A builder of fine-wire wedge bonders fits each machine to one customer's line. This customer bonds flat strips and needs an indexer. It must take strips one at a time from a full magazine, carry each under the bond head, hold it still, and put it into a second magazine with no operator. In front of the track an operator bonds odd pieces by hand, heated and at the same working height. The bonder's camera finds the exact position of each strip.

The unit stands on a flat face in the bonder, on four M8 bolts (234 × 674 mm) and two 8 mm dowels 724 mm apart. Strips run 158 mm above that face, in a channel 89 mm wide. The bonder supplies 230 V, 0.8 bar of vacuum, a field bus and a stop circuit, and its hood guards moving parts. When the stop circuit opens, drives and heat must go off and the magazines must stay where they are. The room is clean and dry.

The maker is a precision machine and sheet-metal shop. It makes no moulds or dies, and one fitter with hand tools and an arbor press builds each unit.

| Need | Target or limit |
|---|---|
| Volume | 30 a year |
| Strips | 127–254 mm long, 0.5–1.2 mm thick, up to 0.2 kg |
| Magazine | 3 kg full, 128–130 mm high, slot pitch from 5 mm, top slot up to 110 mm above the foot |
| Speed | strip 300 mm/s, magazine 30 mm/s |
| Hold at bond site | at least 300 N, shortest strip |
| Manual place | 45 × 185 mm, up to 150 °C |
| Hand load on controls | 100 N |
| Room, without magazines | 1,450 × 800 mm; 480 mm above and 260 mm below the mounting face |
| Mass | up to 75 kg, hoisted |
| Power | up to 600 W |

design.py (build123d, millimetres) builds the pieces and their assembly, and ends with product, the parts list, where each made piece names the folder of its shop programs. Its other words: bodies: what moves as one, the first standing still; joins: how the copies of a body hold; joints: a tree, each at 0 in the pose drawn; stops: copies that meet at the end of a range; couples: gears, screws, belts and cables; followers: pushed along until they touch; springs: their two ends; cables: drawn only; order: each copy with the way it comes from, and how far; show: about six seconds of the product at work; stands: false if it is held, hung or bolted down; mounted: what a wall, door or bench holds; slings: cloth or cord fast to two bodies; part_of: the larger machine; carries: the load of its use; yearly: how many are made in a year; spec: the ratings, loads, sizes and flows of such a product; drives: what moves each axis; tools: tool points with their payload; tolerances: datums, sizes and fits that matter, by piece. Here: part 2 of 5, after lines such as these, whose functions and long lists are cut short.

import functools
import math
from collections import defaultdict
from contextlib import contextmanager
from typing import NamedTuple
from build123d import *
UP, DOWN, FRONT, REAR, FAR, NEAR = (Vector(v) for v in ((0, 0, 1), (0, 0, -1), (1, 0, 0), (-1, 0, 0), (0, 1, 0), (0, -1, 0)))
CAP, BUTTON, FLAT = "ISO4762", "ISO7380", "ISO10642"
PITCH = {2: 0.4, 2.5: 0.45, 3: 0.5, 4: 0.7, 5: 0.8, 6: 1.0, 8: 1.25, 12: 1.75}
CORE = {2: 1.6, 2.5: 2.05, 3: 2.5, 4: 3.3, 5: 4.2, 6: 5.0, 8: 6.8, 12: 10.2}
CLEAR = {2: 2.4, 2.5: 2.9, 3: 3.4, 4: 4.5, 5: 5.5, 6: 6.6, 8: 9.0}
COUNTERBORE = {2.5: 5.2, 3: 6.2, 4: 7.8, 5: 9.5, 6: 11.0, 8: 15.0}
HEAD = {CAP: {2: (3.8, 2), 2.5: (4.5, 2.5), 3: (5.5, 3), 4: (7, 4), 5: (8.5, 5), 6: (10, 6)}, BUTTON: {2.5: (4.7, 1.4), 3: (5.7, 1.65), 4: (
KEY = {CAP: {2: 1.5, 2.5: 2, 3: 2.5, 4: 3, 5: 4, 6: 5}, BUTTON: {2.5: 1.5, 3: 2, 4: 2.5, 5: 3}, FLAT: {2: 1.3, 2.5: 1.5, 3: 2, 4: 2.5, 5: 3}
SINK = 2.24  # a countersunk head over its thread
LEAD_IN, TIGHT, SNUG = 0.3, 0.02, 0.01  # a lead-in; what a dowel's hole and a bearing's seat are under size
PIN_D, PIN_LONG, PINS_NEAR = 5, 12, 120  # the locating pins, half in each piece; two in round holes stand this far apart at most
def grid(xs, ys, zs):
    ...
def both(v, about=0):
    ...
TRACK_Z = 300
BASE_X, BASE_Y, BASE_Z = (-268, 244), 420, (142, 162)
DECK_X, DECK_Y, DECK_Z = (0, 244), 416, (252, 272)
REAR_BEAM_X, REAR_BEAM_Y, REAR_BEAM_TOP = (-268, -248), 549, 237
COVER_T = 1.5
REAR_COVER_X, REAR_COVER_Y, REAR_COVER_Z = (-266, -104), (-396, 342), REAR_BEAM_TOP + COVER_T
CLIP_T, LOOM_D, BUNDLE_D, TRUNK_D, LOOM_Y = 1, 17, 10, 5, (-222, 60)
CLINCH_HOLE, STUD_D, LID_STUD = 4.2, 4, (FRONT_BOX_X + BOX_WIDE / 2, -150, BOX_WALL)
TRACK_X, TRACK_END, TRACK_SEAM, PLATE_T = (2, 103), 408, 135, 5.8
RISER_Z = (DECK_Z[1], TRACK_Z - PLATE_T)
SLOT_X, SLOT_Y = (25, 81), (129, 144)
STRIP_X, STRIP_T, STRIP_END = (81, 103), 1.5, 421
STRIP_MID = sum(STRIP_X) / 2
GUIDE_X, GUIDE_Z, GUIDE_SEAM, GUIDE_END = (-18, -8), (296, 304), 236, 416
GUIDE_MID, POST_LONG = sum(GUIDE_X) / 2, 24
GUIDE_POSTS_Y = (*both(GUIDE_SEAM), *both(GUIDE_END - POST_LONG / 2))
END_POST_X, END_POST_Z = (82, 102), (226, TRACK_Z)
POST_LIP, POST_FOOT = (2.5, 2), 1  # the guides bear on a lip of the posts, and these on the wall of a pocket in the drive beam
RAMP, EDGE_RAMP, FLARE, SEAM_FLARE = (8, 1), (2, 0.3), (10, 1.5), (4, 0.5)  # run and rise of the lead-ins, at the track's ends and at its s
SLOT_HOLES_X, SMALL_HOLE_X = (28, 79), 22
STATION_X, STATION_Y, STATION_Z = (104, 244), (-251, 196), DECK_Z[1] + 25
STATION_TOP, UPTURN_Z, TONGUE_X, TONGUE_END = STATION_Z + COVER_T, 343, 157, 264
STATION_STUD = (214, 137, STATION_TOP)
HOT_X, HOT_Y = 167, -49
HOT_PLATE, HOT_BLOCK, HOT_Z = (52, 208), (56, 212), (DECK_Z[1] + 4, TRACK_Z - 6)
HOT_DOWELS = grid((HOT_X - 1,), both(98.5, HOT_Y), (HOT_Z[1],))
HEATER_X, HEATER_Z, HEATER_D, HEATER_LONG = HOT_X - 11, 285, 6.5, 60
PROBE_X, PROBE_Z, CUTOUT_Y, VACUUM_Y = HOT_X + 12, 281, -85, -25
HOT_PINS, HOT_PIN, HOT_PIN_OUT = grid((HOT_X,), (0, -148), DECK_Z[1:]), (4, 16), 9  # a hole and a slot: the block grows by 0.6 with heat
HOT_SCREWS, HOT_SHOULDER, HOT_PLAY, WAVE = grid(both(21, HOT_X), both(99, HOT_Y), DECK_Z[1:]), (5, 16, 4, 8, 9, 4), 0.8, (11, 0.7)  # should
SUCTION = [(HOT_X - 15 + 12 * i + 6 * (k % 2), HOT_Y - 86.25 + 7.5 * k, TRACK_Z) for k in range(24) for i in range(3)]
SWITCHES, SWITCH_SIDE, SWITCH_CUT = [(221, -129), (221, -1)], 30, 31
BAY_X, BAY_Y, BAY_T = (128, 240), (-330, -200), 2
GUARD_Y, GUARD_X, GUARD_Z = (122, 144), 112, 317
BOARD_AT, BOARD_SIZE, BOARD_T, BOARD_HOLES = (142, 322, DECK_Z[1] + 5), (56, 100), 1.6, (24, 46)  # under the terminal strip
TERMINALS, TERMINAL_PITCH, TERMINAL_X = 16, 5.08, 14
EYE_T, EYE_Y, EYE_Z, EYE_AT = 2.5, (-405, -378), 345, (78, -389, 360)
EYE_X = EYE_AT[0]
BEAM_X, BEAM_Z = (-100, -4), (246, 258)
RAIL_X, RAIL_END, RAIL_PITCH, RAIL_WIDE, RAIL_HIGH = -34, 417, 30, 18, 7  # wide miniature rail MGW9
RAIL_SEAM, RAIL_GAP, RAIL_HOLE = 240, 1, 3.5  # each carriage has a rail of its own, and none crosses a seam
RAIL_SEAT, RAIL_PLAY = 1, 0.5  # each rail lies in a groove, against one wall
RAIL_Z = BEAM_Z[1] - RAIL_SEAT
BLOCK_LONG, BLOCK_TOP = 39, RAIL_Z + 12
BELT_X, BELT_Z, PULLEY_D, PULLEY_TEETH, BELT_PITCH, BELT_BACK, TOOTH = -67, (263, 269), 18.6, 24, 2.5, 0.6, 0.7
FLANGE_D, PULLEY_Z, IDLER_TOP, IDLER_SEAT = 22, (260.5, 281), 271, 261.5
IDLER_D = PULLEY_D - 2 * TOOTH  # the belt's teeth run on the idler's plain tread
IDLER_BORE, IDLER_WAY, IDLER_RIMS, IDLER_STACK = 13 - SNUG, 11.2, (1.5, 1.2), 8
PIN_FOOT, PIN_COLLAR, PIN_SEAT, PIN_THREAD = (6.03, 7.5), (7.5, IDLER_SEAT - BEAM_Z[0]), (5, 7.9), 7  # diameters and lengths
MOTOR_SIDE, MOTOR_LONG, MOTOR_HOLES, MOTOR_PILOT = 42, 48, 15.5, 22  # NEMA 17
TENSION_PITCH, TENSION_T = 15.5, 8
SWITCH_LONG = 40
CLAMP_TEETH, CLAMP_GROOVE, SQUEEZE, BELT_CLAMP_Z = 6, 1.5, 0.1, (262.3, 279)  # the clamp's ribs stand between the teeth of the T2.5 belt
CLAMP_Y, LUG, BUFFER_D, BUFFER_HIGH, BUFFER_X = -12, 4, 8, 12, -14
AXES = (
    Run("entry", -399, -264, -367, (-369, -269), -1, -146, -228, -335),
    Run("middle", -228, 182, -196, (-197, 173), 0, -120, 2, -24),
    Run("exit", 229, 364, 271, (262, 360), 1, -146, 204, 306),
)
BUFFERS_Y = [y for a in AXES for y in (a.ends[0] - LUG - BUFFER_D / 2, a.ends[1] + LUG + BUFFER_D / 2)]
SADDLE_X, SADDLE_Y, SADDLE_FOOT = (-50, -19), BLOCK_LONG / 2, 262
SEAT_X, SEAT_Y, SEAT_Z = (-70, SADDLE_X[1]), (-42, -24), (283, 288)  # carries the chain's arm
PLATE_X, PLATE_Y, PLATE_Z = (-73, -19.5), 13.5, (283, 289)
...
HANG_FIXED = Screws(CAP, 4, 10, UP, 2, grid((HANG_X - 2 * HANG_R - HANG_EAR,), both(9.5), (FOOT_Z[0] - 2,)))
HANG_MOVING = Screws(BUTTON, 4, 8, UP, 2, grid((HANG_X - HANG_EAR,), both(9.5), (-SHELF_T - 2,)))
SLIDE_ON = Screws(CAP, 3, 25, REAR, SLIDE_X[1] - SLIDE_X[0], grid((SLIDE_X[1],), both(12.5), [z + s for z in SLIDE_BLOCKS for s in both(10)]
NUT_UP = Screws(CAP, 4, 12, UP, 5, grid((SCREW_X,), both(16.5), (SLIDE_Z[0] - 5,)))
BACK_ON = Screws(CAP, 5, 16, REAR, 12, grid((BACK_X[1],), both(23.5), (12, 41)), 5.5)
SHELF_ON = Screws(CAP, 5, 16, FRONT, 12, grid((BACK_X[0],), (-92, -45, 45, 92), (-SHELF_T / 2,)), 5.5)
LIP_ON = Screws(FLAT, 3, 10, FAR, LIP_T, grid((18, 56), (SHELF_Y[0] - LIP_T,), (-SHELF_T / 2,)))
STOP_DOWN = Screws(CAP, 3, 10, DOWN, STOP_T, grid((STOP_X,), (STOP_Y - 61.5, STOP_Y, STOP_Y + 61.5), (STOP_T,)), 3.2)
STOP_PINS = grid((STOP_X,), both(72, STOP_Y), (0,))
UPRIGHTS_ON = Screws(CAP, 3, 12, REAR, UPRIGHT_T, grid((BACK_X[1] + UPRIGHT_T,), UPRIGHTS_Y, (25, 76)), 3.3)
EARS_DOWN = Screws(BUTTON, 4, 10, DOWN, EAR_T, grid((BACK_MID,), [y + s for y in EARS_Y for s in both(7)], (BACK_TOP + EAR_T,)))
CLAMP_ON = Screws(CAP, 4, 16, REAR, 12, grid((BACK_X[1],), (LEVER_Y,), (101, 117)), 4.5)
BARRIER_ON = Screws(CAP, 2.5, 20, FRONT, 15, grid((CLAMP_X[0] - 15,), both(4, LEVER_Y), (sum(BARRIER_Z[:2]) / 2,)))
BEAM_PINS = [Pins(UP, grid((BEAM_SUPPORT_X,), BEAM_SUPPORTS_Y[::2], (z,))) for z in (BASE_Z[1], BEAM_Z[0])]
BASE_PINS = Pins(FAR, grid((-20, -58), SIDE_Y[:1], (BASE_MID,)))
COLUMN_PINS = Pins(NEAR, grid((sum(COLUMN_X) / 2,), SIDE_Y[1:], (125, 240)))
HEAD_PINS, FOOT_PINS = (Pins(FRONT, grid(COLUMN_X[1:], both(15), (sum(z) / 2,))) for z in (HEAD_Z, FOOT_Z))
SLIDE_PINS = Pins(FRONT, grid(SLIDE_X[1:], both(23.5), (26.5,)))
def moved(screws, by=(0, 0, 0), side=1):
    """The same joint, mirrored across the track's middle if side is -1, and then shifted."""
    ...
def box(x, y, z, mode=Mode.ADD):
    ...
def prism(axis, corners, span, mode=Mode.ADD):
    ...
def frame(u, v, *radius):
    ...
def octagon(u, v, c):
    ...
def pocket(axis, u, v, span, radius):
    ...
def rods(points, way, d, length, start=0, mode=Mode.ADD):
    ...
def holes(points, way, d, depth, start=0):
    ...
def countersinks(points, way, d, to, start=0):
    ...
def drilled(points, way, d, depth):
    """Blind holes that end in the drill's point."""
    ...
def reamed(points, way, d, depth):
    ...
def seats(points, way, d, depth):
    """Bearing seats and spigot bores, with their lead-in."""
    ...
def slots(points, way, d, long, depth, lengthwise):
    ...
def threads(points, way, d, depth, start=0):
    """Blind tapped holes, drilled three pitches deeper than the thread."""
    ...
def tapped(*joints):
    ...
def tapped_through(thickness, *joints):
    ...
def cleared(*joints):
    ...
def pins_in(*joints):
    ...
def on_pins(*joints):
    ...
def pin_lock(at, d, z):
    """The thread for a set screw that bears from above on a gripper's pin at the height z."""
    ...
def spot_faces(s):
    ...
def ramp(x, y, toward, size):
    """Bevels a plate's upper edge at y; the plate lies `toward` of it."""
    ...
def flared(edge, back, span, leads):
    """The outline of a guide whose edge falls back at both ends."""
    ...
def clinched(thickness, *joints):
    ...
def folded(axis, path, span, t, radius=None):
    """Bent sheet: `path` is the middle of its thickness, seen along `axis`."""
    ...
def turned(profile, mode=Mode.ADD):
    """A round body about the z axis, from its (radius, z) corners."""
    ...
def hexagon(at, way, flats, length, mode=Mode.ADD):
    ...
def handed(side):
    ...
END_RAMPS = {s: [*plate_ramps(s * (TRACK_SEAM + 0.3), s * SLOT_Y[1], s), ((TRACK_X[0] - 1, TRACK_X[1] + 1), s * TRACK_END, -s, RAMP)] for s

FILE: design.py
def end_plate(side):
    (x0, x1), y = TRACK_X, TRACK_SEAM + 0.3
    with BuildPart() as p:
        prism("z", [(x0, y), (SLOT_X[0], y), (SLOT_X[0], SLOT_Y[1], 1), (SLOT_X[1], SLOT_Y[1], 1), (SLOT_X[1], y), (x1, y), (x1, TRACK_END), (x0, TRACK_END)], (RISER_Z[1], TRACK_Z))
        for edge in END_RAMPS[1]:
            ramp(*edge)
        holes(grid((15,), (173, 380), (TRACK_Z,)) + grid(SLOT_HOLES_X, (152,), (TRACK_Z,)) + [(SLOT_HOLES_X[1], 400, TRACK_Z)], DOWN, 4.8, PLATE_T)
        holes([(SMALL_HOLE_X, 152, TRACK_Z)], DOWN, 2.4, PLATE_T)
        cleared(PLATES_DOWN, STRIPS_DOWN, FAR_STRIP_DOWN)
        handed(side)
    return p.part


def make_entry_plate():
    return end_plate(-1)


def make_exit_plate():
    return end_plate(1)


def front_strip(span, lead):
    """It is set 89 from the rear guide with a gauge."""
    with BuildPart() as p:
        prism("z", flared(*STRIP_X, span, (SEAM_FLARE, lead)), (TRACK_Z, TRACK_Z + STRIP_T))
        cleared(STRIPS_DOWN, STRIP_ENDS, FAR_STRIP_DOWN)
    return p.part


def make_middle_strip():
    return front_strip(both(TRACK_SEAM - 0.3), SEAM_FLARE)


def make_end_strip():
    return front_strip((TRACK_SEAM + 0.3, STRIP_END), FLARE)


def rear_guide(span, lead, stock):
    """Its front face is ground: the strip's edge runs on it."""
    with BuildPart() as p:
        prism("z", flared(GUIDE_X[1] + stock, GUIDE_X[0], span, [(run * (1 + stock / rise), rise + stock) for run, rise in (SEAM_FLARE, lead)]), GUIDE_Z)
        cleared(GUIDES_DOWN)
    return p.part


def make_middle_guide(stock=0):
    return rear_guide(both(GUIDE_SEAM - 0.3), SEAM_FLARE, stock)


def make_end_guide(stock=0):
    return rear_guide((GUIDE_SEAM + 0.3, GUIDE_END), FLARE, stock)


def make_guide_post():
    with BuildPart() as p:
        box((GUIDE_X[0], GUIDE_X[1] + POST_LIP[0]), both(POST_LONG / 2), (BEAM_Z[1] - POST_FOOT, GUIDE_Z[0] + POST_LIP[1]))
        box(GUIDE_X, both(POST_LONG / 2), GUIDE_Z, Mode.SUBTRACT)
        tapped(*[moved(s, (0, -GUIDE_SEAM, 0)) for s in (POSTS_UP, GUIDES_DOWN)])
    return p.part


def make_end_post():
    with BuildPart() as p:
        prism("y", [(END_POST_X[0], END_POST_Z[0] + 8), (END_POST_X[1], END_POST_Z[0]), (END_POST_X[1], TRACK_Z), (END_POST_X[0], TRACK_Z)], (TRACK_END, TRACK_END + 12))
        cleared(END_POSTS[1], END_POSTS[1]._replace(faces=[(STRIP_MID, TRACK_END + 12, 244)]))
        tapped(STRIP_ENDS)
    return p.part


def make_eye_bracket():
    foot, web = TRACK_Z + STRIP_T + EYE_T / 2, 111
    with BuildPart() as p:
        folded("y", [(84, foot), (web, foot), (web, EYE_Z), (EYE_X + EYE_T / 2, EYE_Z), (EYE_X + EYE_T / 2, 368)], EYE_Y, EYE_T)
        prism("x", frame((EYE_Y[1] - 5, -362), (EYE_Z + 6, 368), 2), (EYE_X, EYE_X + EYE_T))
        cleared(EYE_DOWN)
        holes([(STRIP_MID + 2, -392, EYE_Z + EYE_T)], DOWN, 7, 2 * EYE_T)  # for the key
        tapped_through(EYE_T, EYE_SCREWS, EYE_SET)
    return p.part


# ---- Heated station
def make_station_cover():
    (x0, x1), (y0, y1), mid, half = STATION_X, STATION_Y, STATION_Z + COVER_T / 2, COVER_T / 2
    z = (STATION_Z, STATION_TOP)
    with BuildPart() as p:
        folded("y", [(x0, mid), (x1 - half, mid), (x1 - half, DECK_Z[1] + 1)], (y0 + 6, y1), COVER_T)
        folded("x", [(y0 + 10, mid), (y0, mid), (y0, UPTURN_Z)], (x0, x1 - 6), COVER_T)
        folded("x", [(y1 - 10, mid), (TONGUE_END, mid), (TONGUE_END, UPTURN_Z)], (x0, TONGUE_X), COVER_T)
        pocket("z", both(31, HOT_X), both(108.5, HOT_Y), z, 1)
        pocket("z", (x0 - 5, 127), (-150, -134), z, 1)
        pocket("z", (x0 - 5, 134), (GUARD_Y[0] - 2, 152), z, 1)
        for x, y in SWITCHES:
            pocket("z", both(SWITCH_CUT / 2, x), both(SWITCH_CUT / 2, y), z, 0.5)
        holes([STATION_STUD], DOWN, STUD_D, COVER_T)
        cleared(STATION_DOWN)
    return p.part


def make_bay_panel():
    with BuildPart() as p:
        prism("z", frame(BAY_X, BAY_Y, 5), (DECK_Z[1] - BAY_T, DECK_Z[1]))
        cleared(BAY_DOWN)
    return p.part


def make_slot_guard():
    with BuildPart() as p:
        folded("y", [(GUARD_X + 19, DECK_Z[1] + 1), (GUARD_X, DECK_Z[1] + 1), (GUARD_X, GUARD_Z), (74, GUARD_Z)], GUARD_Y, 2)
        slots([(96, sum(GUARD_Y) / 2, GUARD_Z + 1)], DOWN, 9, 2, 2, FRONT)
        cleared(GUARD_DOWN)
    return p.part


def make_heater_block():
    x, y = both(HOT_BLOCK[0] / 2, HOT_X), both(HOT_BLOCK[1] / 2, HOT_Y)
    with BuildPart() as p:
        box(x, y, HOT_Z)
        for end, way in zip(y, (FAR, NEAR)):
            drilled([(HEATER_X, end, HEATER_Z)], way, HEATER_D, HEATER_LONG - 4)  # 6.5 H7 for the cartridges
        threads([(PROBE_X, y[1], PROBE_Z)], NEAR, 5, 10)
        holes(HEATER_LOCKS, FRONT, 3, HEATER_X - x[0])
        holes([(HOT_X, VACUUM_Y, HOT_Z[0])], UP, CORE[5], 18)
        holes([(HOT_X, VACUUM_Y, HOT_Z[0])], UP, 5, 7)  # M5 vacuum port
        reamed(HOT_DOWELS, DOWN, 3 - TIGHT, 6)
        reamed([(*HOT_PINS[0][:2], HOT_Z[0])], UP, HOT_PIN[0] + 0.03, 6.5)
        slots([(*HOT_PINS[1][:2], HOT_Z[0])], UP, HOT_PIN[0] + 0.03, 2, 6.5, FAR)
        holes(HOT_SCREWS, UP, HOT_SHOULDER[0] + 2 * HOT_PLAY, HOT_Z[1] - DECK_Z[1])
        holes(HOT_SCREWS, UP, WAVE[0], HOT_Z[1] - DECK_Z[1], HOT_SHOULDER[1] - WAVE[1])
        tapped(HOT_PLATE_DOWN, CUTOUT_UP, HOT_EARTH)
    return p.part


def make_vacuum_plate():
    with BuildPart() as p:
        prism("z", frame(both(HOT_PLATE[0] / 2, HOT_X), both(HOT_PLATE[1] / 2, HOT_Y), 3), (HOT_Z[1], TRACK_Z))
        pocket("z", both(19, HOT_X), both(91, HOT_Y), (HOT_Z[1], HOT_Z[1] + 2), 5.5)
        holes(SUCTION, DOWN, 1.2, 4)
        holes(HOT_DOWELS[:1], UP, 3.03, 6)
        slots(HOT_DOWELS[1:], UP, 3.2, 1.2, 6, FAR)  # lets the plate grow with heat
        cleared(HOT_PLATE_DOWN)
    return p.part


def terminal_pins():
    return [(TERMINAL_X, TERMINAL_PITCH * (k - (TERMINALS - 1) / 2), 0) for k in range(TERMINALS)]


def make_distribution_board():
    with BuildPart() as p:
        prism("z", frame(both(BOARD_SIZE[0] / 2), both(BOARD_SIZE[1] / 2)), (0, BOARD_T))
        holes(grid(both(BOARD_HOLES[0]), both(BOARD_HOLES[1]), (0,)), UP, 3.2, BOARD_T)
        holes(terminal_pins(), UP, 1.3, BOARD_T)
    return p.part


# ---- Gripper drives
def make_drive_beam():
    top = BEAM_Z[1]
    with BuildPart() as p:
        box(BEAM_X, both(BASE_Y - 1), BEAM_Z)
        box((RAIL_X - RAIL_WIDE / 2 - RAIL_PLAY, RAIL_X + RAIL_WIDE / 2), both(BASE_Y), (RAIL_Z, top), Mode.SUBTRACT)
        for y in GUIDE_POSTS_Y:
            span = both(POST_LONG / 2 + 2, y) if abs(y) == GUIDE_SEAM else (y - math.copysign(POST_LONG / 2 + 2, y), math.copysign(BASE_Y + 5, y))
            pocket("z", (GUIDE_X[0], BEAM_X[1] + 5), sorted(span), (top - POST_FOOT, top), 1.6)
        pocket("z", both(5, BELT_X), (38, 88), (top - 2, top), 1.6)
        on_pins(BEAM_PINS[1])
        holes([(BELT_X, a.pulley, top) for a in AXES], DOWN, MOTOR_PILOT + 0.2, 12)
        slots([(BELT_X, a.idler, top) for a in AXES], DOWN, 8.4, 5, 12, FAR)
        slots(TENSION_DOWN.faces, DOWN, 3.4, 5, 12, FAR)
        holes(grid((BUFFER_X,), [a.home for a in AXES], (top,)), DOWN, 8, 12)  # M8 x 1
        holes(grid((BUFFER_X,), BUFFERS_Y, (top,)), DOWN, 4, 12)
        holes(grid((-92,), (-46, -30), (top,)), DOWN, 4, 12)
        cleared(BEAM_DOWN, MOTORS_DOWN, POSTS_UP)
        tapped_through(12, RAIL_DOWN, SPARE_SCREW)
    return p.part


def make_tension_block():
    with BuildPart() as p:
        prism("z", frame(both(TENSION_PITCH + 5), both(7), 2), (-TENSION_T, 0))
        holes([(0, 0, 0)], DOWN, 6, TENSION_T)
        holes(grid(both(TENSION_PITCH), (0,), (0,)), DOWN, 3, TENSION_T)
    return p.part


def make_idler_pin():
    (a, low), (b, seat), (c, top) = (PIN_FOOT[0] / 2, -PIN_FOOT[1]), (PIN_COLLAR[0] / 2, PIN_COLLAR[1]), (PIN_SEAT[0] / 2, PIN_COLLAR[1] + PIN_SEAT[1])
    with BuildPart() as p:
        turned([(0, low), (a - LEAD_IN, low), (a, low + LEAD_IN), (a, 0), (b, 0), (b, seat), (c, seat), (c, top - LEAD_IN), (c - LEAD_IN, top), (0, top)])
        threads([(0, 0, top)], DOWN, 3, PIN_THREAD)
    return p.part


def make_idler():
    low, top = PULLEY_Z[0] - IDLER_SEAT, IDLER_TOP - IDLER_SEAT
    way, bore, r, rim = (d / 2 for d in (IDLER_WAY, IDLER_BORE, IDLER_D, FLANGE_D))
    z0, z1 = low + IDLER_RIMS[0], top - IDLER_RIMS[1]
    with BuildPart() as p:
        turned([(bore + LEAD_IN, low), (rim, low), (rim, z0), (r, z0), (r, z1), (rim, z1), (rim, top), (way, top), (way, IDLER_STACK), (bore, IDLER_STACK), (bore, low + LEAD_IN)])
    return p.part


def make_saddle():
    (x0, x1), y, nose, tip = SADDLE_X, SADDLE_Y, CLAMP_SPAN, BUFFER_X + 4
    with BuildPart() as p:
        prism("z", [(BELT_FACE, nose[0]), (x0, nose[0], 3.1), (x0, SEAT_Y[0]), (x1, SEAT_Y[0]), (x1, -LUG, 3.1), (tip, -LUG), (tip, LUG), (x1, LUG, 3.1), (x1, y), (x0, y), (x0, nose[1], 3.1), (BELT_FACE, nose[1])], (BLOCK_TOP, SADDLE_TOP))
        box(SEAT_X, SEAT_Y, SEAT_Z)
        box(SADDLE_X, SEAT_Y, (SADDLE_TOP, SEAT_Z[0]))
        box((BELT_FACE, BELT_FACE + 3), nose, (SADDLE_TOP, PLATE_Z[0] - FLOAT_GAP))  # ends the gripper's float
        for s in (-1, 1):
            box(both(CHEEK, FLOAT_X), (s * SADDLE_SLOT, s * y), (SADDLE_TOP, FLOAT_Z + CHEEK))
        box((BELT_FACE, x0), nose, (SADDLE_FOOT, BLOCK_TOP))  # takes the belt
        box((BUFFER_X - 4, BUFFER_X + 4), both(LUG), (SADDLE_FOOT, BLOCK_TOP))  # meets the buffers and trips the home switch
        holes([(FLOAT_X, y, FLOAT_Z)], NEAR, MINI_D - SNUG, 2 * y)
        cleared(SADDLE_DOWN)
        tapped(BELT_CLAMP, ARM_DOWN)
    return p.part


CLAMP_GROOVES = [(BELT_FACE - BELT_BACK, CLAMP_SPAN[0] + k * BELT_PITCH, sum(BELT_Z) / 2 - 1) for k in range(CLAMP_TEETH + 1)]

def make_belt_clamp(grooves=CLAMP_GROOVES):
    back, ribs = BELT_FACE - BELT_CLAMP.grip, BELT_FACE - BELT_BACK
    with BuildPart() as p:
        box((back, ribs), CLAMP_SPAN, BELT_CLAMP_Z)
        for middle in grooves:
            slots([middle], REAR, CLAMP_GROOVE, BELT_Z[1] - BELT_Z[0] + 2, TOOTH - SQUEEZE, UP)
        box((ribs, BELT_FACE), CLAMP_SPAN, (BELT_Z[1] + 1, BELT_CLAMP_Z[1]))
        cleared(BELT_CLAMP)
    return p.part


def make_carriage_plate():
    with BuildPart() as p:
        prism("z", octagon(PLATE_X, both(PLATE_Y), 2), PLATE_Z)
        (x0, x1), y = both(LOCK_BOSS / 2, FLOAT_X), PLATE_Y - LOCK_BOSS
        prism("z", [(x0, y, 2), (x1, y, 2), (x1, PLATE_Y), (x0, PLATE_Y)], (PLATE_Z[1], FLOAT_LOCK[2]))
        holes([(FLOAT_X, -PLATE_Y, FLOAT_Z)], FAR, MINI_BORE + TIGHT, 2 * PLATE_Y)
        pin_lock(FLOAT_LOCK, 2.5, FLOAT_Z)
        holes([(REST_X, 0, PLATE_Z[0])], UP, 3, PLATE_Z[1] - PLATE_Z[0])
        cleared(FORK_UP, SOLENOID_UP, BRACKET_UP)
        tapped_through(PLATE_Z[1] - PLATE_Z[0], LOWER_JAW_DOWN)
    return p.part


def make_jaw_fork():
    floor, top = both(CHEEK, PIVOT_Z)
    with BuildPart() as p:
        box(FORK_X, both(FORK_Y), (PLATE_Z[1], top))
        box(FORK_X, both(FORK_SLOT), (floor, top), Mode.SUBTRACT)
        holes([(PIVOT_X, -FORK_Y, PIVOT_Z)], FAR, MINI_D - SNUG, 2 * FORK_Y)
        tapped_through(floor - PLATE_Z[1], FORK_UP)
    return p.part


def make_rocker():
    head = both(7.5, PIVOT_X)
    with BuildPart() as p:
        box((TAIL_X, head[1]), both(ROCKER_Y), ROCKER_Z)
        box(both(CHEEK, PIVOT_X), both(ROCKER_Y), (PIVOT_Z - PIVOT_BOSS, ROCKER_Z[0]))
        box(head, both(JAW_Y), (ROCKER_Z[1], ROCKER_TOP))
        holes([(PIVOT_X, -ROCKER_Y, PIVOT_Z)], FAR, MINI_BORE + TIGHT, 2 * ROCKER_Y)
        pin_lock((PIVOT_X, 0, ROCKER_TOP), 3, PIVOT_Z)
        holes([(SPRING_SEAT[0], 0, ROCKER_Z[1])], DOWN, SPRING_D + 0.6, SPRING_SEAT[1])
        holes([(FLAG_X, 0, ROCKER_Z[1])], DOWN, FLAG_SHANK[0] - TIGHT, ROCKER_Z[1] - ROCKER_Z[0])
        reamed([(x, y, ROCKER_TOP) for x, y, _ in JAW_DOWELS], DOWN, JAW_DOWEL_D - TIGHT, 4)
        tapped_through(ROCKER_TOP - ROCKER_Z[1], UPPER_JAW_DOWN)
    return p.part


def make_upper_jaw():
    z = (ROCKER_TOP, ROCKER_TOP + JAW_T)
    with BuildPart() as p:
        prism("z", [(-41, -7), (-36, -JAW_Y), (JAW_TIP, -JAW_Y), (JAW_TIP, JAW_Y), (-36, JAW_Y), (-41, 7)], z)
        box((JAW_X[0] - 0.5, JAW_TIP), both(JAW_Y), (FINGER_Z[1] + FINGER_HIGH, ROCKER_TOP))
        pocket("z", (-25.5, -10), both(8.5), z, 3.1)  # round corners
        holes(JAW_DOWELS, DOWN, JAW_DOWEL_D + TIGHT, JAW_T)
        cleared(UPPER_JAW_DOWN, FINGER_DOWN)
    return p.part


def make_lower_jaw():
    with BuildPart() as p:
        box((FORK_X[1] + 0.3, JAW_TIP), both(JAW_Y), (PLATE_Z[1], PLATE_Z[1] + LOWER_JAW_T))
        holes([(REST_X, 0, PLATE_Z[1])], UP, CLEAR[2.5], LOWER_JAW_T)  # for the set screw's key
        cleared(LOWER_JAW_DOWN, FINGER_UP)
    return p.part


def finger(reach, stock):
    """Its gripping face is z = 0; the bevels lead the strip in. It serves both jaws."""
    run, drop = FINGER_BEVEL
    run *= 1 + stock / drop
    face = [(reach, -drop), (reach - run, stock), (run - JAW_Y, stock), (-JAW_Y, -drop), (-JAW_Y, -FINGER_HIGH)]
    neck = reach - TIP_LONG
    back = [(neck - 6, -FINGER_HIGH), (neck, -TIP_HIGH[1], 6), (reach, -TIP_HIGH[0])] if neck > JAW_Y else [(reach, -FINGER_HIGH)]
    with BuildPart() as p:
        prism("x", face + back, both(JAW_X[1] - FINGER_X))
        tapped(moved(FINGER_UP, (-FINGER_X, 0, -FINGER_Z[0])))
    return p.part


def make_long_finger(stock=0):
    return finger(FINGER_REACH, stock)


def make_short_finger(stock=0):
    return finger(JAW_Y, stock)


def make_spring_bracket():
    (x0, x1, x2), y = BRACKET_X, BRACKET_Y
    with BuildPart() as p:
        box((x0, x1), both(y), (PLATE_Z[1], BRACKET_Z[0]))
        prism("z", [(x0, -y), (x2 - 5, -y), (x2, 5 - y), (x2, y - 5), (x2 - 5, y), (x0, y)], BRACKET_Z)
        pocket("z", (x0 - 5, SENSOR_X[1] + 0.5), both(4.6), (SENSOR_Z, BRACKET_Z[1]), 1.6)
        holes([(SOLENOID_X, 0, BRACKET_Z[1])], DOWN, 5, 7)
        holes([(FLAG_X - 0.3, 0, SENSOR_Z)], DOWN, FLAG_D + 2.2, SENSOR_Z - BRACKET_Z[0])
        tapped(BRACKET_UP, JAW_SENSOR_DOWN)
    return p.part


def chain_arm(axis):
    x, z = (axis.chain_x - CHAIN_WIDE / 2, SEAT_X[1] - 2.5), SEAT_Z[1] + ARM_T / 2
    with BuildPart() as p:
        folded("x", [(ARM_Y[1], z), (ARM_Y[0] + ARM_T / 2, z), (ARM_Y[0] + ARM_T / 2, z + 10)], (BEAM_X[0] - 2, x[1]), ARM_T)
        box(x, (ARM_Y[0] + 2 * ARM_T, ARM_Y[1]), (SEAT_Z[1], ARM_TOP))
        cleared(ARM_DOWN)
        clinched(ARM_T, chain_screws(axis)[0], PLUG_DOWN)
    return p.part


def make_long_arm():
    return chain_arm(AXES[0])


def make_short_arm():
    return chain_arm(AXES[1])


# ---- Lifts
def column(side):
    with BuildPart() as p:
        box(COLUMN_X, COLUMN_Y, COLUMN_Z)
        box((LIFT_RAIL_X, COLUMN_X[1]), (-LIFT_RAIL_WIDE / 2, LIFT_RAIL_WIDE / 2 + RAIL_PLAY), COLUMN_Z, Mode.SUBTRACT)
        holes(HEAD_PINS.faces + FOOT_PINS.faces, REAR, PIN_D - TIGHT, 12)
        pins_in(COLUMN_PINS)
        for z in ((120, 260), (280, 400)):
            pocket("x", (-88, -44), z, COLUMN_X, 10)  # cable ways
        holes([(COLUMN_X[0], y, z) for y, z in LIMITS], FRONT, 8, 12)  # M8 x 1
        cleared(COLUMN_TO_GUSSET, HEAD_TO_COLUMN, FOOT_TO_COLUMN)
        tapped_through(12, LIFT_RAIL)
        tapped(SIDE_TO_COLUMN)
        handed(side)
    return p.part


def make_entry_column():
    return column(-1)


def make_exit_column():
    return column(1)


def make_side_plate():
    x, z = COLUMN_X[0], COLUMN_Z[0]
    with BuildPart() as p:
        prism("y", [(x, z), (-8, z), (-8, 262), (-28, 282, 8), (-28, SIDE_TOP), (x, SIDE_TOP)], SIDE_Y)
        holes([(-56, SIDE_Y[0], 390)], FAR, 10, 10)
        for s in (BASE_PINS, COLUMN_PINS):
            holes(s.faces, s.way, PIN_D + TIGHT, 10)
        entry_earth = moved(ENTRY_EARTH, (0, 2 * SIDE_MID, 0), -1)  # at the entry the plate's other face looks at the track
        spot_faces(SIDE_EARTH)
        spot_faces(entry_earth)
        cleared(SIDE_TO_BASE, SIDE_TO_COLUMN, STUD_ON)
        tapped_through(10, SHIELD_ON, CLIP_ON, SIDE_EARTH, entry_earth)
        tapped(FOOT_UP)
    return p.part


def make_foot():
    with BuildPart() as p:
        box((-60, 6), both(16, SIDE_MID), (COLUMN_Z[0] - 6, COLUMN_Z[0]))
        cleared(FOOT_UP)
    return p.part


def make_gusset():
    x0, x1, y = REAR_BEAM_X[1], COLUMN_X[0], both(GUSSET_T / 2)
    with BuildPart() as p:
        prism("y", [(x0, 160), (x0 + 25, 135), (x1, 135), (x1, 435), (x1 - 16, 435), (x0, 194)], y)
        holes([(-153, y[0], 199)], FAR, 52, GUSSET_T)
        tapped(COLUMN_TO_GUSSET, BEAM_TO_GUSSET)
    return p.part


def make_head_block():
    top = [(SCREW_X, 0, HEAD_Z[1])]
    with BuildPart() as p:
        box(BLOCK_X, both(BLOCK_Y), HEAD_Z)
        seats(top, DOWN, BEARING_D - SNUG, HEAD_Z[1] - BEARINGS_Z)
        holes(top, DOWN, 19, 25)
        threads([(LIFT_BUFFER_X, 0, HEAD_Z[0])], UP, 4, 8)
        cleared(MOTOR_UP)
        on_pins(HEAD_PINS)
        tapped(HEAD_TO_COLUMN)
    return p.part


def make_foot_block():
    top = [(SCREW_X, 0, FOOT_Z[1])]
    with BuildPart() as p:
        box(BLOCK_X, both(BLOCK_Y), FOOT_Z)
        seats(top, DOWN, BEARING_D - SNUG, BEARING_WIDE + END_FLOAT)
        holes(top, DOWN, 19, 14)
        holes([(LIFT_BUFFER_X, 0, FOOT_Z[1])], DOWN, 4, 14)
        on_pins(FOOT_PINS)
        tapped(FOOT_TO_COLUMN)
        tapped_through(14, HANG_FIXED)
    return p.part


def make_motor_mount():
    top = [(SCREW_X, 0, MOUNT_TOP)]
    with BuildPart() as p:
        prism("z", frame(both(INSIDE[0] / 2, SCREW_X), both(INSIDE[1] / 2), 3), (HEAD_Z[1], MOUNT_TOP))
        rods([(SCREW_X, 0, HEAD_Z[1])], DOWN, BEARING_D - 0.06, SPIGOT)  # clamps the outer rings
        seats(top, DOWN, MOTOR_PILOT + 0.1, MOUNT_TOP - COUPLING_Z[0] + 1)
        holes(top, DOWN, 19, 40)
        holes([(SCREW_X + INSIDE[0] / 2, y, z) for _, y, z in HUB_SCREWS], REAR, 6.5, INSIDE[0] / 2)  # in line with the coupling's screws
        cleared(MOTOR_UP)
        tapped(TOWER_LOW)
    return p.part


def make_tower():
    x, y, z = both(TOWER[0] / 2, SCREW_X), both(TOWER[1] / 2), (HEAD_Z[1], TOWER_TOP)
    with BuildPart() as p:
        prism("z", frame(x, y, 3), z)
        pocket("z", (x[0] + TOWER_WALL, x[1] - TOWER_WALL), (y[0] + TOWER_WALL, y[1] - TOWER_WALL), z, 3 - TOWER_WALL)
        cleared(TOWER_LOW, TOWER_HIGH)
    return p.part


def make_cap_seat():
    with BuildPart() as p:
        prism("z", frame(both(INSIDE[0] / 2, SCREW_X), both(INSIDE[1] / 2), 2), (TOWER_TOP - SEAT_T, TOWER_TOP))
        holes([(*CAP_CABLE, TOWER_TOP)], DOWN, CAP_WAY, SEAT_T)
        holes(CAP_HOLES, DOWN, 3, SEAT_T, CAP_T)
        tapped(TOWER_HIGH)
    return p.part


def make_tower_cap():
    x, y, top = both(TOWER[0] / 2, SCREW_X), both(TOWER[1] / 2), TOWER_TOP + CAP_T
    with BuildPart() as p:
        prism("z", frame(x, y, 3), (TOWER_TOP, top))
        pocket("z", (x[0] - 5, CAP_NOTCH[0]), (y[0] - 5, CAP_NOTCH[1]), (TOWER_TOP + 2, top), 2)
        holes([(*CAP_CABLE, TOWER_TOP + 2)], DOWN, CAP_WAY, 2)
        cleared(CAP_DOWN, CAP_LOW)
    return p.part


def make_shield():
    with BuildPart() as p:
        prism("y", [(-48, 340, 2), (3, 340, 2), (3, 508, 2), (12, 517, 2), (25, 517, 2), (25, 539, 2), (-48, 539, 2)], (SIDE_Y[0] - SHIELD_T, SIDE_Y[0]))
        pocket("y", (-3, 9), (GAP_EYE[1] - 23, GAP_EYE[1] - 5), (SIDE_Y[0] - SHIELD_T, SIDE_Y[0]), 2)  # for the small eye's beam
        slots(SHIELD_ON.faces, FAR, CLEAR[4], 6, SHIELD_T, UP)
        tapped_through(SHIELD_T, BLUE_ON)
    return p.part


def make_sensor_stud():
    with BuildPart() as p:
        box(both(STUD_SIDE / 2, STUD_AT[0]), (ANGLE_Y, SIDE_Y[0]), both(STUD_SIDE / 2, STUD_AT[1]))
        tapped(STUD_ON, ANGLE_ON)
    return p.part


def sensor_angle(side):
    x, y, z = ANGLE_X - EYE_T / 2, ANGLE_Y - EYE_T / 2, (350, 394)
    with BuildPart() as p:
        folded("z", [(STUD_AT[0] - 8, y), (x, y), (x, SIDE_Y[0] - 4)], z, EYE_T)
        prism("y", [(-75, 372), (-38, 372), (-14, 384), (3, 384), (3, 400), (-75, 400)], (ANGLE_Y - 5, ANGLE_Y + 6), Mode.SUBTRACT)
        slots(ANGLE_ON.faces, FAR, CLEAR[5], 3, EYE_T, FRONT)
        tapped_through(EYE_T, GAP_EYE_ON)
        handed(side)
    return p.part


def make_entry_angle():
    return sensor_angle(-1)


def make_exit_angle():
    return sensor_angle(1)


def make_slide():
    low = [(SCREW_X, 0, SLIDE_Z[0])]
    with BuildPart() as p:
        box(SLIDE_X, both(SLIDE_Y), SLIDE_Z)
        seats(low, UP, 22.5, 21)
        holes(low, UP, SCREW_D + 2, SLIDE_Z[1] - SLIDE_Z[0])
        reamed(SLIDE_PINS.faces, REAR, PIN_D - TIGHT, PIN_LONG / 2 + 0.5)
        cleared(SLIDE_ON)
        tapped(NUT_UP, BACK_ON)
    return p.part


def back_plate(side):
    (y0, y1), step = SHELF_Y, LEVER_Y - CLAMP_WIDE / 2 - 3.5
    with BuildPart() as p:
        prism("x", [(y0, -SHELF_T), (y1, -SHELF_T), (y1, BACK_TOP - 10), (y1 - 10, BACK_TOP), (44, BACK_TOP), (44, BACK_DIP, 12), (-34, BACK_DIP, 12), (-34, BACK_SEAT), (step, BACK_SEAT, 3.2), (step, BACK_TOP), (y0, BACK_TOP)], BACK_X)
        on_pins(SLIDE_PINS)
        cleared(BACK_ON, SHELF_ON, CLAMP_ON)
        tapped_through(12, UPRIGHTS_ON)
        tapped(EARS_DOWN)
        handed(side)
    return p.part


def make_entry_back_plate():
    return back_plate(-1)


def make_exit_back_plate():
    return back_plate(1)


def shelf(side):
    x, (y0, y1), tip, fork = BACK_X[1], SHELF_Y, SHELF_TIP, (-69, 55)
    with BuildPart() as p:
        prism("z", [(x, y0), (tip, y0), (tip, fork[0], 12), (SPINE_X, fork[0], 10), (SPINE_X, fork[1], 10), (tip, fork[1], 12), (tip, y1 - 10), (tip - 10, y1), (x, y1)], (-SHELF_T, 0))
        holes(STOP_PINS, DOWN, 3 - TIGHT, SHELF_T)
        holes(grid((-13,), (-23, 37), (0,)) + grid((10,), both(9.5), (0,)), DOWN, 4, SHELF_T)  # spare threads
        tapped_through(SHELF_T, STOP_DOWN)
        tapped(SHELF_ON, LIP_ON, HANG_MOVING)
        handed(side)
    return p.part


def make_entry_shelf():
    return shelf(-1)


def make_exit_shelf():
    return shelf(1)


def make_stop_lip():
    with BuildPart() as p:
        box(LIP_X, (SHELF_Y[0] - LIP_T, SHELF_Y[0]), (-SHELF_T, 9))
        cleared(LIP_ON)
    return p.part


def make_locating_strip():
    with BuildPart() as p:
        (x0, x1), (y0, y1) = both(6, STOP_X), both(77, STOP_Y)
        prism("z", [(x0, y0), (x1 - 2, y0), (x1, y0 + 2), (x1, y1 - 2), (x1 - 2, y1), (x0, y1)], (0, STOP_T))
        holes(STOP_PINS, UP, 3.1, STOP_T)
        cleared(STOP_DOWN)
    return p.part


def make_upright():
    with BuildPart() as p:
        box((BACK_X[1], BACK_X[1] + UPRIGHT_T), both(6), UPRIGHT_Z)
        cleared(moved(UPRIGHTS_ON, (0, -UPRIGHTS_Y[0], 0)))
    return p.part


def make_ear():
    z, knee, a = BACK_TOP + EAR_T / 2, BACK_X[1] + 2, math.radians(EAR_ANGLE)
    with BuildPart() as p:
        folded("y", [(BACK_X[0] - 1, z), (knee, z), (knee + EAR_LONG * math.cos(a), z + EAR_LONG * math.sin(a))], both(EAR_WIDE / 2), EAR_T)
        cleared(moved(EARS_DOWN, (0, -EARS_Y[0], 0)))
    return p.part


def make_clamp_fork():
    y, (x, z) = both(CLAMP_WIDE / 2, LEVER_Y), LEVER_AT
    with BuildPart() as p:
        box(CLAMP_X, y, (BACK_SEAT, CLAMP_Z[1]))
        box((CLAMP_X[0], BACK_X[0]), y, (CLAMP_Z[0], BACK_SEAT))
        box(CLAMP_X, both(LEVER_WIDE / 2 + 0.2, LEVER_Y), (z - LEVER_HALF, CLAMP_Z[1]), Mode.SUBTRACT)
        holes([(x, y[0], z)], FAR, 5 - TIGHT, CLAMP_WIDE)
        holes([(x + DETENT_AT[0], y[0], z + DETENT_AT[1])], FAR, 8, CLAMP_WIDE)
        tapped(CLAMP_ON, BARRIER_ON)
    return p.part


def make_lever(edge=LEVER_EDGE):
    """About its pivot. The two flats of its underside are its stops."""
    h, y, a, (tip, flag) = LEVER_HALF, both(LEVER_WIDE / 2), math.radians(LEVER_OPEN), FLAG_TIP
    heel = -h * math.tan(a / 2)
    with BuildPart() as p:
        prism("y", [(heel, -h, h + 1), (LEVER_LONG, -h, 1), (LEVER_LONG, h, 1), (tip, h, 1), (tip, flag, 1), (heel - (h + flag) / math.tan(a), flag, 3.1)], y)
        for flank in ((y[0], -1.5), (1.5, y[1])):
            box((tip, -10), flank, both(h), Mode.SUBTRACT)  # leaves a flag for the light barrier
        if edge:
            chamfer([e for k in (0, -1) for e in p.faces().sort_by(Axis.Y)[k].edges()], edge)
        for x, d in ((0, 5.03), (HANDLE_R, 8 - TIGHT)):
            holes([(x, y[0], 0)], FAR, d, LEVER_WIDE)
        for face, way in zip(y, (FAR, NEAR)):
            holes([(DETENT_AT[0], face, DETENT_AT[1])], way, 1.5, 2.5)
            countersinks([(DETENT_AT[0], face, DETENT_AT[1])], way, DIMPLE_D, 1.5)
        holes([(PAD_AT, 0, -h)], UP, *PAD_POCKET)
        threads([PAD_ROOT], UP, PAD_SHOULDER[2], PAD_SHOULDER[3] + 1)
        reamed([(PAD_GUIDE, 0, -h)], UP, 3 - TIGHT, 6)
    return p.part


def make_pad():
    """As it hangs on its shoulder screw, about the lever's pivot."""
    z, (shoulder, long, _, _, head, _) = (PAD_FREE - LEVER_AT[1], -LEVER_HALF - PAD_TRAVEL), PAD_SHOULDER
    with BuildPart() as p:
        box(PAD_X, both(LEVER_WIDE / 2), z)
        holes([PAD_ROOT], DOWN, PAD_POCKET[0], PAD_FITTED)
        holes([PAD_ROOT], DOWN, shoulder + 0.1, long)
        holes([PAD_ROOT], DOWN, head + 0.5, z[1] - z[0], long)
        holes([(PAD_GUIDE, 0, z[0])], UP, 3.1, z[1] - z[0])
    return p.part


def make_jaw_spring():
    with BuildPart() as p:
        turned([(SPRING_D / 2 - SPRING_WIRE, 0), (SPRING_D / 2, 0), (SPRING_D / 2, SPRING_FITTED), (SPRING_D / 2 - SPRING_WIRE, SPRING_FITTED)])
    return p.part


def make_pad_spring():
    with BuildPart() as p:
        turned([(PAD_SPRING_D / 2 - PAD_WIRE, 0), (PAD_SPRING_D / 2, 0), (PAD_SPRING_D / 2, PAD_FITTED), (PAD_SPRING_D / 2 - PAD_WIRE, PAD_FITTED)])
    return p.part


# ---- Bought pieces
@functools.cache
def make_screw(kind, d, length):
    r, point = d / 2, 0.6 * PITCH[d]
    shank = [(0, -length), (r - point, -length), (r, point - length)]
    if kind == FLAT:
        head, top = [(r, r - SINK * r), (SINK * r, 0)], 0
    else:
        across, top = HEAD[kind][d]
        rim = across / 2
        crown = [(rim, 0.9 * top), (rim - 0.1 * top, top)] if kind == CAP else [(rim, 0.15 * top), (0.88 * rim, 0.48 * top), (0.68 * rim, 0.8 * top), (0.45 * rim, top)]
        head = [(r, 0), (rim, 0), *crown]
    with BuildPart() as p:
        turned(shank + head + [(0, top)])
        hexagon((0, 0, top), DOWN, KEY[kind][d], 0.45 * d, Mode.SUBTRACT)
    return p.part


def make_set_screw(d, length):
    with BuildPart() as p:
        turned([(0, -length), (0.38 * d, -length), (d / 2, 0.12 * d - length), (d / 2, 0), (0, 0)])
        hexagon((0, 0, 0), DOWN, d / 2, 0.4 * length, Mode.SUBTRACT)
    return p.part


def make_dowel(d, length):
    c = d / 10
    with BuildPart() as p:
        turned([(0, 0), (d / 2 - c, 0), (d / 2, c), (d / 2, length - c), (d / 2 - c, length), (0, length)])
    return p.part


def make_flag_pin():
    """Its shoulder seats on z = 0."""
    (r, top), (shank, low) = (FLAG_D / 2, FLAG_HIGH), (FLAG_SHANK[0] / 2, -FLAG_SHANK[1])
    with BuildPart() as p:
        turned([(0, low), (shank - LEAD_IN, low), (shank, low + LEAD_IN), (shank, 0), (r, 0), (r, top - 2 * LEAD_IN), (r - 2 * LEAD_IN, top), (0, top)])
    return p.part


def make_shoulder_screw(shoulder, long, d, thread_long, head, high):
    """Its shoulder seats on z = 0."""
    with BuildPart() as p:
        turned([(0, -thread_long), (d / 2 - 0.3, -thread_long), (d / 2, 0.3 - thread_long), (d / 2, 0), (shoulder / 2, 0), (shoulder / 2, long), (head / 2, long), (head / 2, long + high), (0, long + high)])
        hexagon((0, 0, long + high), DOWN, shoulder / 2, high / 2, Mode.SUBTRACT)
    return p.part


def make_flanged_ring():
    """A small bearing's outer ring; the flange lies under z = 0."""
    (flange, t), top = MINI_FLANGE, MINI_WIDE - MINI_FLANGE[1]
    with BuildPart() as p:
        turned([(2.25, -t), (flange / 2, -t), (flange / 2, 0), (MINI_D / 2, 0), (MINI_D / 2, top), (2.25, top)])
    return p.part


def make_extended_ring():
    """It is a push fit on its h8 pin, and its hub locates the piece that turns with it."""
    bore, top = MINI_BORE / 2, MINI_WIDE - MINI_FLANGE[1] + MINI_HUB
    with BuildPart() as p:
        turned([(bore, -MINI_GAP), (2.2, -MINI_GAP), (2.2, top), (bore, top)])
    return p.part


def make_cable_tie():
    r = BUNDLE_D / 2 - 0.5  # drawn tight
    with BuildPart() as p:
        turned([(r, -1.8), (r + 1, -1.8), (r + 1, 1.8), (r, 1.8)])
        box((r + 0.2, r + 4.5), both(2.5), both(2.5))
    return p.part


def make_ring(bore, outside, high):
    with BuildPart() as p:
        turned([(bore / 2, 0), (outside / 2, 0), (outside / 2, high), (bore / 2, high)])
    return p.part


def make_fine_nut(high):
    with BuildPart() as p:
        hexagon((0, 0, 0), UP, 13, high)
        turned([(6.2, 0), (8, 0), (8, 1)], mode=Mode.SUBTRACT)
        holes([(0, 0, 0)], UP, 8, high)
    return p.part


def make_insert_nut():
    with BuildPart() as p:
        hexagon((0, 0, 0), UP, 7, 3.2)
        turned([(0, 3.2), (3.3, 3.2), (2.8, 5), (0, 5)])
        holes([(0, 0, 0)], UP, STUD_D, 5)
    return p.part


def make_clinch_nut():
    with BuildPart() as p:
        turned([(1.25, -0.9), (CLINCH_HOLE / 2, -0.9), (CLINCH_HOLE / 2, 0), (3.15, 0), (3.15, 1.5), (1.25, 1.5)])
    return p.part


def make_stud():
    with BuildPart() as p:
        turned([(0, 0), (STUD_D / 2, 0), (STUD_D / 2, 7.5), (STUD_D / 2 - 0.5, 8), (0, 8)])
    return p.part


def make_o_ring():
    with BuildPart() as p:
        Torus(3.25, 0.75)
    return p.part


def make_hex_spacer(length):
    with BuildPart() as p:
        hexagon((0, 0, 0), UP, 7, length)
        rods([(0, 0, 0)], DOWN, 4, 8)
        holes([(0, 0, length)], DOWN, 4, 10)
    return p.part


def make_buffer():
    with BuildPart() as p:
        rods([(0, 0, 0)], UP, BUFFER_D, BUFFER_HIGH)  # polyurethane, 2 thick round and over a steel core: the carriages meet its side, the lifts' slides its end
        rods([(0, 0, 0)], DOWN, 4, 6)
    return p.part


def make_proximity_switch():
    """Its sensing face is z = 0."""
    with BuildPart() as p:
        rods([(0, 0, 0)], DOWN, 8, SWITCH_LONG - 4)
        rods([(0, 0, 0)], DOWN, 5, SWITCH_LONG)
    return p.part


def make_stepper(encoder=0):
    """Its flange is z = 0, and the shaft points up."""
    half = both(MOTOR_SIDE / 2)
    with BuildPart() as p:
        prism("z", octagon(half, half, 3), (-9, 0))
        prism("z", octagon(half, half, 6), (9 - MOTOR_LONG, -9))
        prism("z", octagon(half, half, 3), (-MOTOR_LONG, 9 - MOTOR_LONG))
        if encoder:
            prism("z", octagon(both(15), both(11), 4), (-MOTOR_LONG - encoder, -MOTOR_LONG))
        rods([(0, 0, 0)], UP, MOTOR_PILOT, 2)
        holes([(0, 0, 2)], DOWN, 5.1, 6)
        holes([(0, 0, -4)], DOWN, 22.2, MOTOR_LONG - 8)
        holes(grid(both(MOTOR_HOLES), both(MOTOR_HOLES), (0,)), DOWN, 3, 4.5)
    return p.part


def make_rotor(shaft):
    with BuildPart() as p:
        rods([(0, 0, -4.05)], DOWN, 22, MOTOR_LONG - 8.1)
        rods([(0, 0, -4.05)], UP, 5, shaft + 4.05)
        box((2, 3), both(3), (shaft - 15, shaft), Mode.SUBTRACT)
    return p.part

def make_pulley():
    (z0, z1), r = PULLEY_Z, PULLEY_D / 2
    with BuildPart() as p:
        rods([(0, 0, z0)], UP, PULLEY_D, z1 - z0)
        with Locations((0, 0, (z0 + z1) / 2)), PolarLocations(r, PULLEY_TEETH):
            Box(2 * TOOTH, 1.3, z1 - z0, mode=Mode.SUBTRACT)
        rods([(0, 0, z0), (0, 0, z1 - 1.5)], UP, FLANGE_D, 1.5)
        holes([(0, 0, z1)], DOWN, 15, 0.6)
        holes([(0, 0, z0)], UP, 5, z1 - z0)
        holes([(0, 0, 275)], FRONT, 3, r + 1)
    return p.part


def make_belt(axis):
    """From the idler at y = 0 to the pulley."""
    span, r, high = axis.pulley - axis.idler, PULLEY_D / 2, BELT_Z[1] - BELT_Z[0]
    tooth = ((r, -0.75), (r - TOOTH, -0.5), (r - TOOTH, 0.5), (r, 0.75))
    teeth = [(x, k * BELT_PITCH + y) for k in range(1, round(span / BELT_PITCH) - 1) for x, y in tooth]
    runs = [[(s * x, y) for x, y in [(r, 0), *teeth, (r, span)]] for s in (1, -1)]
    room = [Edge.make_line(a, b) for run in runs for a, b in zip(run, run[1:])]
    room += [Edge.make_three_point_arc((r, y), (0, y + out), (-r, y)) for y, out in ((0, -r), (span, r))]
    with BuildPart() as p:
        with BuildSketch(Plane.XY.offset(BELT_Z[0])):
            with Locations((0, span / 2)):
                SlotCenterToCenter(span, 2 * (r + BELT_BACK), rotation=90)
            add(Face(Wire(room)), mode=Mode.SUBTRACT)
            with PolarLocations(0, PULLEY_TEETH // 2 + 1, 180, 180, endpoint=True):  # the teeth that lie on the idler
                Polygon((r + BELT_BACK / 2, 0), *tooth[::-1], align=None)
        extrude(amount=high)
    return p.part


def rail_section(wide, high, play=0):
    w, groove = wide / 2 + play, (0.55 * high + play, 0.8 * high - play)
    side = [(w, 0), (w, groove[0]), (w - 1, groove[0]), (w - 1, groove[1]), (w, groove[1]), (w, high + play)]
    return side + [(-u, v) for u, v in side[::-1]]


def make_carriage_rail(span):
    with BuildPart() as p:
        prism("y", [(RAIL_X + u, RAIL_Z + v) for u, v in rail_section(RAIL_WIDE, RAIL_HIGH)], span)
        cleared(RAIL_DOWN)
        holes(RAIL_DOWN.faces, DOWN, RAIL_HOLE, RAIL_HIGH)
    return p.part


def make_carriage_block():
    x, low = both(15, RAIL_X), RAIL_Z + 2.9
    with BuildPart() as p:
        box(x, both(13.5), (low, BLOCK_TOP))
        box(both(14.7, RAIL_X), both(BLOCK_LONG / 2), (low, BLOCK_TOP - 0.3))  # return caps and wipers
        prism("y", [(RAIL_X + u, RAIL_Z + v) for u, v in rail_section(RAIL_WIDE, RAIL_HIGH, 0.03)], both(BLOCK_LONG), Mode.SUBTRACT)
        holes(SADDLE_DOWN.faces, DOWN, 3, 3.2, SADDLE_DOWN.grip)
    return p.part


def make_lift_rail():
    with BuildPart() as p:
        prism("z", [(LIFT_RAIL_X + v, u) for u, v in rail_section(LIFT_RAIL_WIDE, 10)], LIFT_RAIL_Z)
        cleared(LIFT_RAIL)
    return p.part


def make_lift_block():
    x = (LIFT_RAIL_X + 4, SLIDE_X[0])
    with BuildPart() as p:
        box(x, both(16), both(13.5))
        box((x[0], x[1] - 0.3), both(15.7), both(21))  # return caps and wipers
        prism("z", [(LIFT_RAIL_X + v, u) for u, v in rail_section(LIFT_RAIL_WIDE, 10, 0.03)], both(22), Mode.SUBTRACT)
        holes(grid((x[1],), both(12.5), both(10)), REAR, 3, 4)
    return p.part


def make_lead_screw():
    low, r, j, free = FOOT_Z[1], SCREW_D / 2, BEARING_BORE / 2, (BEARING_BORE - SNUG) / 2
    with BuildPart() as p:
        turned([(0, SCREW_END), (free - LEAD_IN, SCREW_END), (free, SCREW_END + LEAD_IN), (free, low), (r, low), (r, BEARINGS_Z), (j, BEARINGS_Z), (j, HEAD_Z[1] + 5), (3, HEAD_Z[1] + 5), (3, COUPLING_Z[0] + 10), (0, COUPLING_Z[0] + 10)])
        tapped(END_WASHER_UP)
    return p.part


def make_lead_nut():
    z = SLIDE_Z[0]
    with BuildPart() as p:
        prism("z", frame(both(11, SCREW_X), both(22), 6), (z - 5, z))
        rods([(SCREW_X, 0, z)], UP, 22, 20)
        holes([(SCREW_X, 0, z - 5)], UP, SCREW_D + 0.1, 25)
        cleared(NUT_UP)
    return p.part


def make_coupling():
    z0, z1 = COUPLING_Z
    with BuildPart() as p:
        turned([(3, z0), (9.5, z0), (9.5, z0 + 8), (8.5, z0 + 8), (8.5, z1 - 8), (9.5, z1 - 8), (9.5, z1), (2.5, z1), (2.5, z0 + 10.5), (3, z0 + 10.5)])
        holes(HUB_SCREWS, FRONT, 4.8, 8, 2)
        rods(HUB_SCREWS, FRONT, 4.5, 2.5, 2)  # the heads of its clamp screws
        for x, y, z in HUB_SCREWS:
            hexagon((x + 4.5, y, z), REAR, 2, 1.5, Mode.SUBTRACT)
    return p.part


def make_solenoid():
    at, top = (SOLENOID_X, 0, PLATE_Z[1]), PLATE_Z[1] + SOLENOID_HIGH
    with BuildPart() as p:
        rods([at], UP, SOLENOID_D, SOLENOID_HIGH)
        holes([at], UP, 7.1, 7, 2)
        holes([(SOLENOID_X, 0, top)], DOWN, 3.1, 3)
        holes(SOLENOID_UP.faces, UP, 2.5, 5, SOLENOID_UP.grip)
    return p.part


def make_plunger():
    low = PLATE_Z[1] + 2
    with BuildPart() as p:
        rods([(SOLENOID_X, 0, low)], UP, 7, 5)
        rods([(SOLENOID_X, 0, low)], UP, 2 * PLUNGER_R, PLUNGER_Z[0] - low)
        with Locations((SOLENOID_X, 0, PLUNGER_Z[0])):
            Sphere(PLUNGER_R)
    return p.part


def make_block_sensor(x, y, z, screws):
    with BuildPart() as p:
        box(x, y, z)
        cleared(screws)
    return p.part


def make_small_eye():
    """Its mounting face is x = 0, with the holes at z = 0; its lenses look along +y."""
    with BuildPart() as p:
        prism("x", frame(both(10), (-26, 5), 1.5), (0, 11))
        rods(grid((5.5,), both(4), (5,)), UP, 5, 1)  # trimmer and switch
        rods([(5.5, 0, -26)], DOWN, 6, 5)
        holes(grid((5.5,), (10,), (-10, -18)), NEAR, 6, 0.5)
        holes(grid((11,), both(7), (0,)), REAR, CLEAR[2.5], 11)
    return p.part


def make_blue_eye():
    y = (SIDE_Y[0], SIDE_Y[0] + 15)
    with BuildPart() as p:
        prism("y", [(-12, 518), (24, 518, 2), (24, 542, 2), (-4, 542), (-12, 535)], y)
        rods([BLUE_SOCKET], FRONT, 10, 12)
        rods([BLUE_SOCKET], REAR, 12, BLUE_THREAD)  # M12 x 1
        holes(grid((2, 11), (sum(y) / 2,), (518,)), UP, 7, 0.5)  # they look down into the gap between track and magazine
        holes(BLUE_ON.faces, NEAR, CLEAR[3], 15)
        for face, way in zip(y, (FAR, NEAR)):
            holes([(x, face, z) for x, _, z in BLUE_ON.faces], way, COUNTERBORE[3], BLUE_ON.sunk)
    return p.part


def make_sensor_plug():
    """An M12 cable socket; its mouth is z = 0, and its floor tightens on the rim of the sensor's plug."""
    with BuildPart() as p:
        turned([(6, 0), (7, 0), (7, 10), (5, 10), (5, 11), (5.6, 11), (5.6, 27), (4, 30), (3.2, 36), (0, 36), (0, BLUE_THREAD), (6, BLUE_THREAD)])
    return p.part


def make_light_barrier():
    x = (CLAMP_X[0] - 15, CLAMP_X[0])
    with BuildPart() as p:
        box(x, both(7.5, LEVER_Y), BARRIER_Z[:2])
        box((x[0], x[0] + 9), both(7.5, LEVER_Y), BARRIER_Z[1:])
        box(x, both(2.5, LEVER_Y), BARRIER_Z[1:], Mode.SUBTRACT)
        cleared(BARRIER_ON)
    return p.part


def make_ball_plunger():
    """Its mouth is z = 0; the ribs are the thread that stands out of the fork."""
    ribs = [c for k in range(7) for c in ((4, 13 + 2.4 * k), (3.2, 13.8 + 2.4 * k), (4, 14.6 + 2.4 * k))]
    with BuildPart() as p:
        turned([(2.15, 0), (3.3, 0), (4, 0.7), *ribs, (4, 31), (0, 31), (0, 5), (2.3, 5), (2.3, 0.3)])
        hexagon((0, 0, 31), DOWN, 4, 4, Mode.SUBTRACT)
    return p.part


def make_ball():
    with BuildPart() as p:
        Sphere(BALL_D / 2)
    return p.part


def make_grip():
    with BuildPart() as p:
        with BuildSketch(Plane.XZ):
            with BuildLine():
                Polyline((7.8, 38), (0, 38), (0, 15), (3.98, 15), (3.98, 0), (6.2, 0))
                Spline((6.2, 0), (8.4, 14), (9, 28), (9, 36.5))
                Line((9, 36.5), (7.8, 38))
            make_face()
        revolve(axis=Axis.Z)
    return p.part


def chain(legs, radius, wide, pitch):
    """A cable chain in the x-z plane: its bend turns about the origin, and the upper and lower legs run toward +x."""
    half, steps = CHAIN_HIGH / 2, round(math.pi * radius / pitch)
    links = [Location((x, 0, s * radius)) for s, leg in zip((1, -1), legs) for x in range(pitch // 2, int(leg) - 6, pitch)]
    links += [Rot(0, -180 * (k + 0.5) / steps, 0) * Pos(0, 0, radius) for k in range(steps)]

    def band(h):
        return [(legs[0], radius + h), (-radius - h, radius + h, radius + h - 0.01), (-radius - h, -radius - h, radius + h - 0.01), (legs[1], -radius - h), (legs[1], h - radius), (h - radius, h - radius, radius - h - 0.01), (h - radius, radius - h, radius - h - 0.01), (legs[0], radius - h)]

    prism("y", band(half), both(wide / 2))
    prism("y", band(half - 2), both(wide / 2 - 2.5), Mode.SUBTRACT)
    with Locations(*links):
        Box(pitch / 2, wide - 5, CHAIN_HIGH + 2, mode=Mode.SUBTRACT)
        with Locations((0, -wide / 2, 0), (0, wide / 2, 0)):
            Box(1.2, 1.2, CHAIN_HIGH + 2, mode=Mode.SUBTRACT)


def chain_place(axis):
    """Where a carriage chain's bend lies."""
    return Pos(axis.chain_x, axis.chain_bend, (ARM_TOP + REAR_COVER_Z + CHAIN_HIGH) / 2) * Rot(0, 0, 90 * axis.tail)


def make_carriage_chain(axis):
    radius = (ARM_TOP - REAR_COVER_Z) / 2
    legs = (abs(axis.at + ARM_MID - axis.chain_bend) - 6, abs(axis.chain_fixed - axis.chain_bend))
    with BuildPart() as p:
        chain(legs, radius, CHAIN_WIDE, CHAIN_PITCH)
        for leg, z in zip(legs, (radius - CHAIN_HIGH / 2, -radius - CHAIN_HIGH / 2)):
            box((leg, leg + 10.5), both(CHAIN_WIDE / 2), (z, z + 2))
            holes(grid((leg + 6,), both(5), (z,)), UP, CLEAR[2.5], 2)
    return p.part
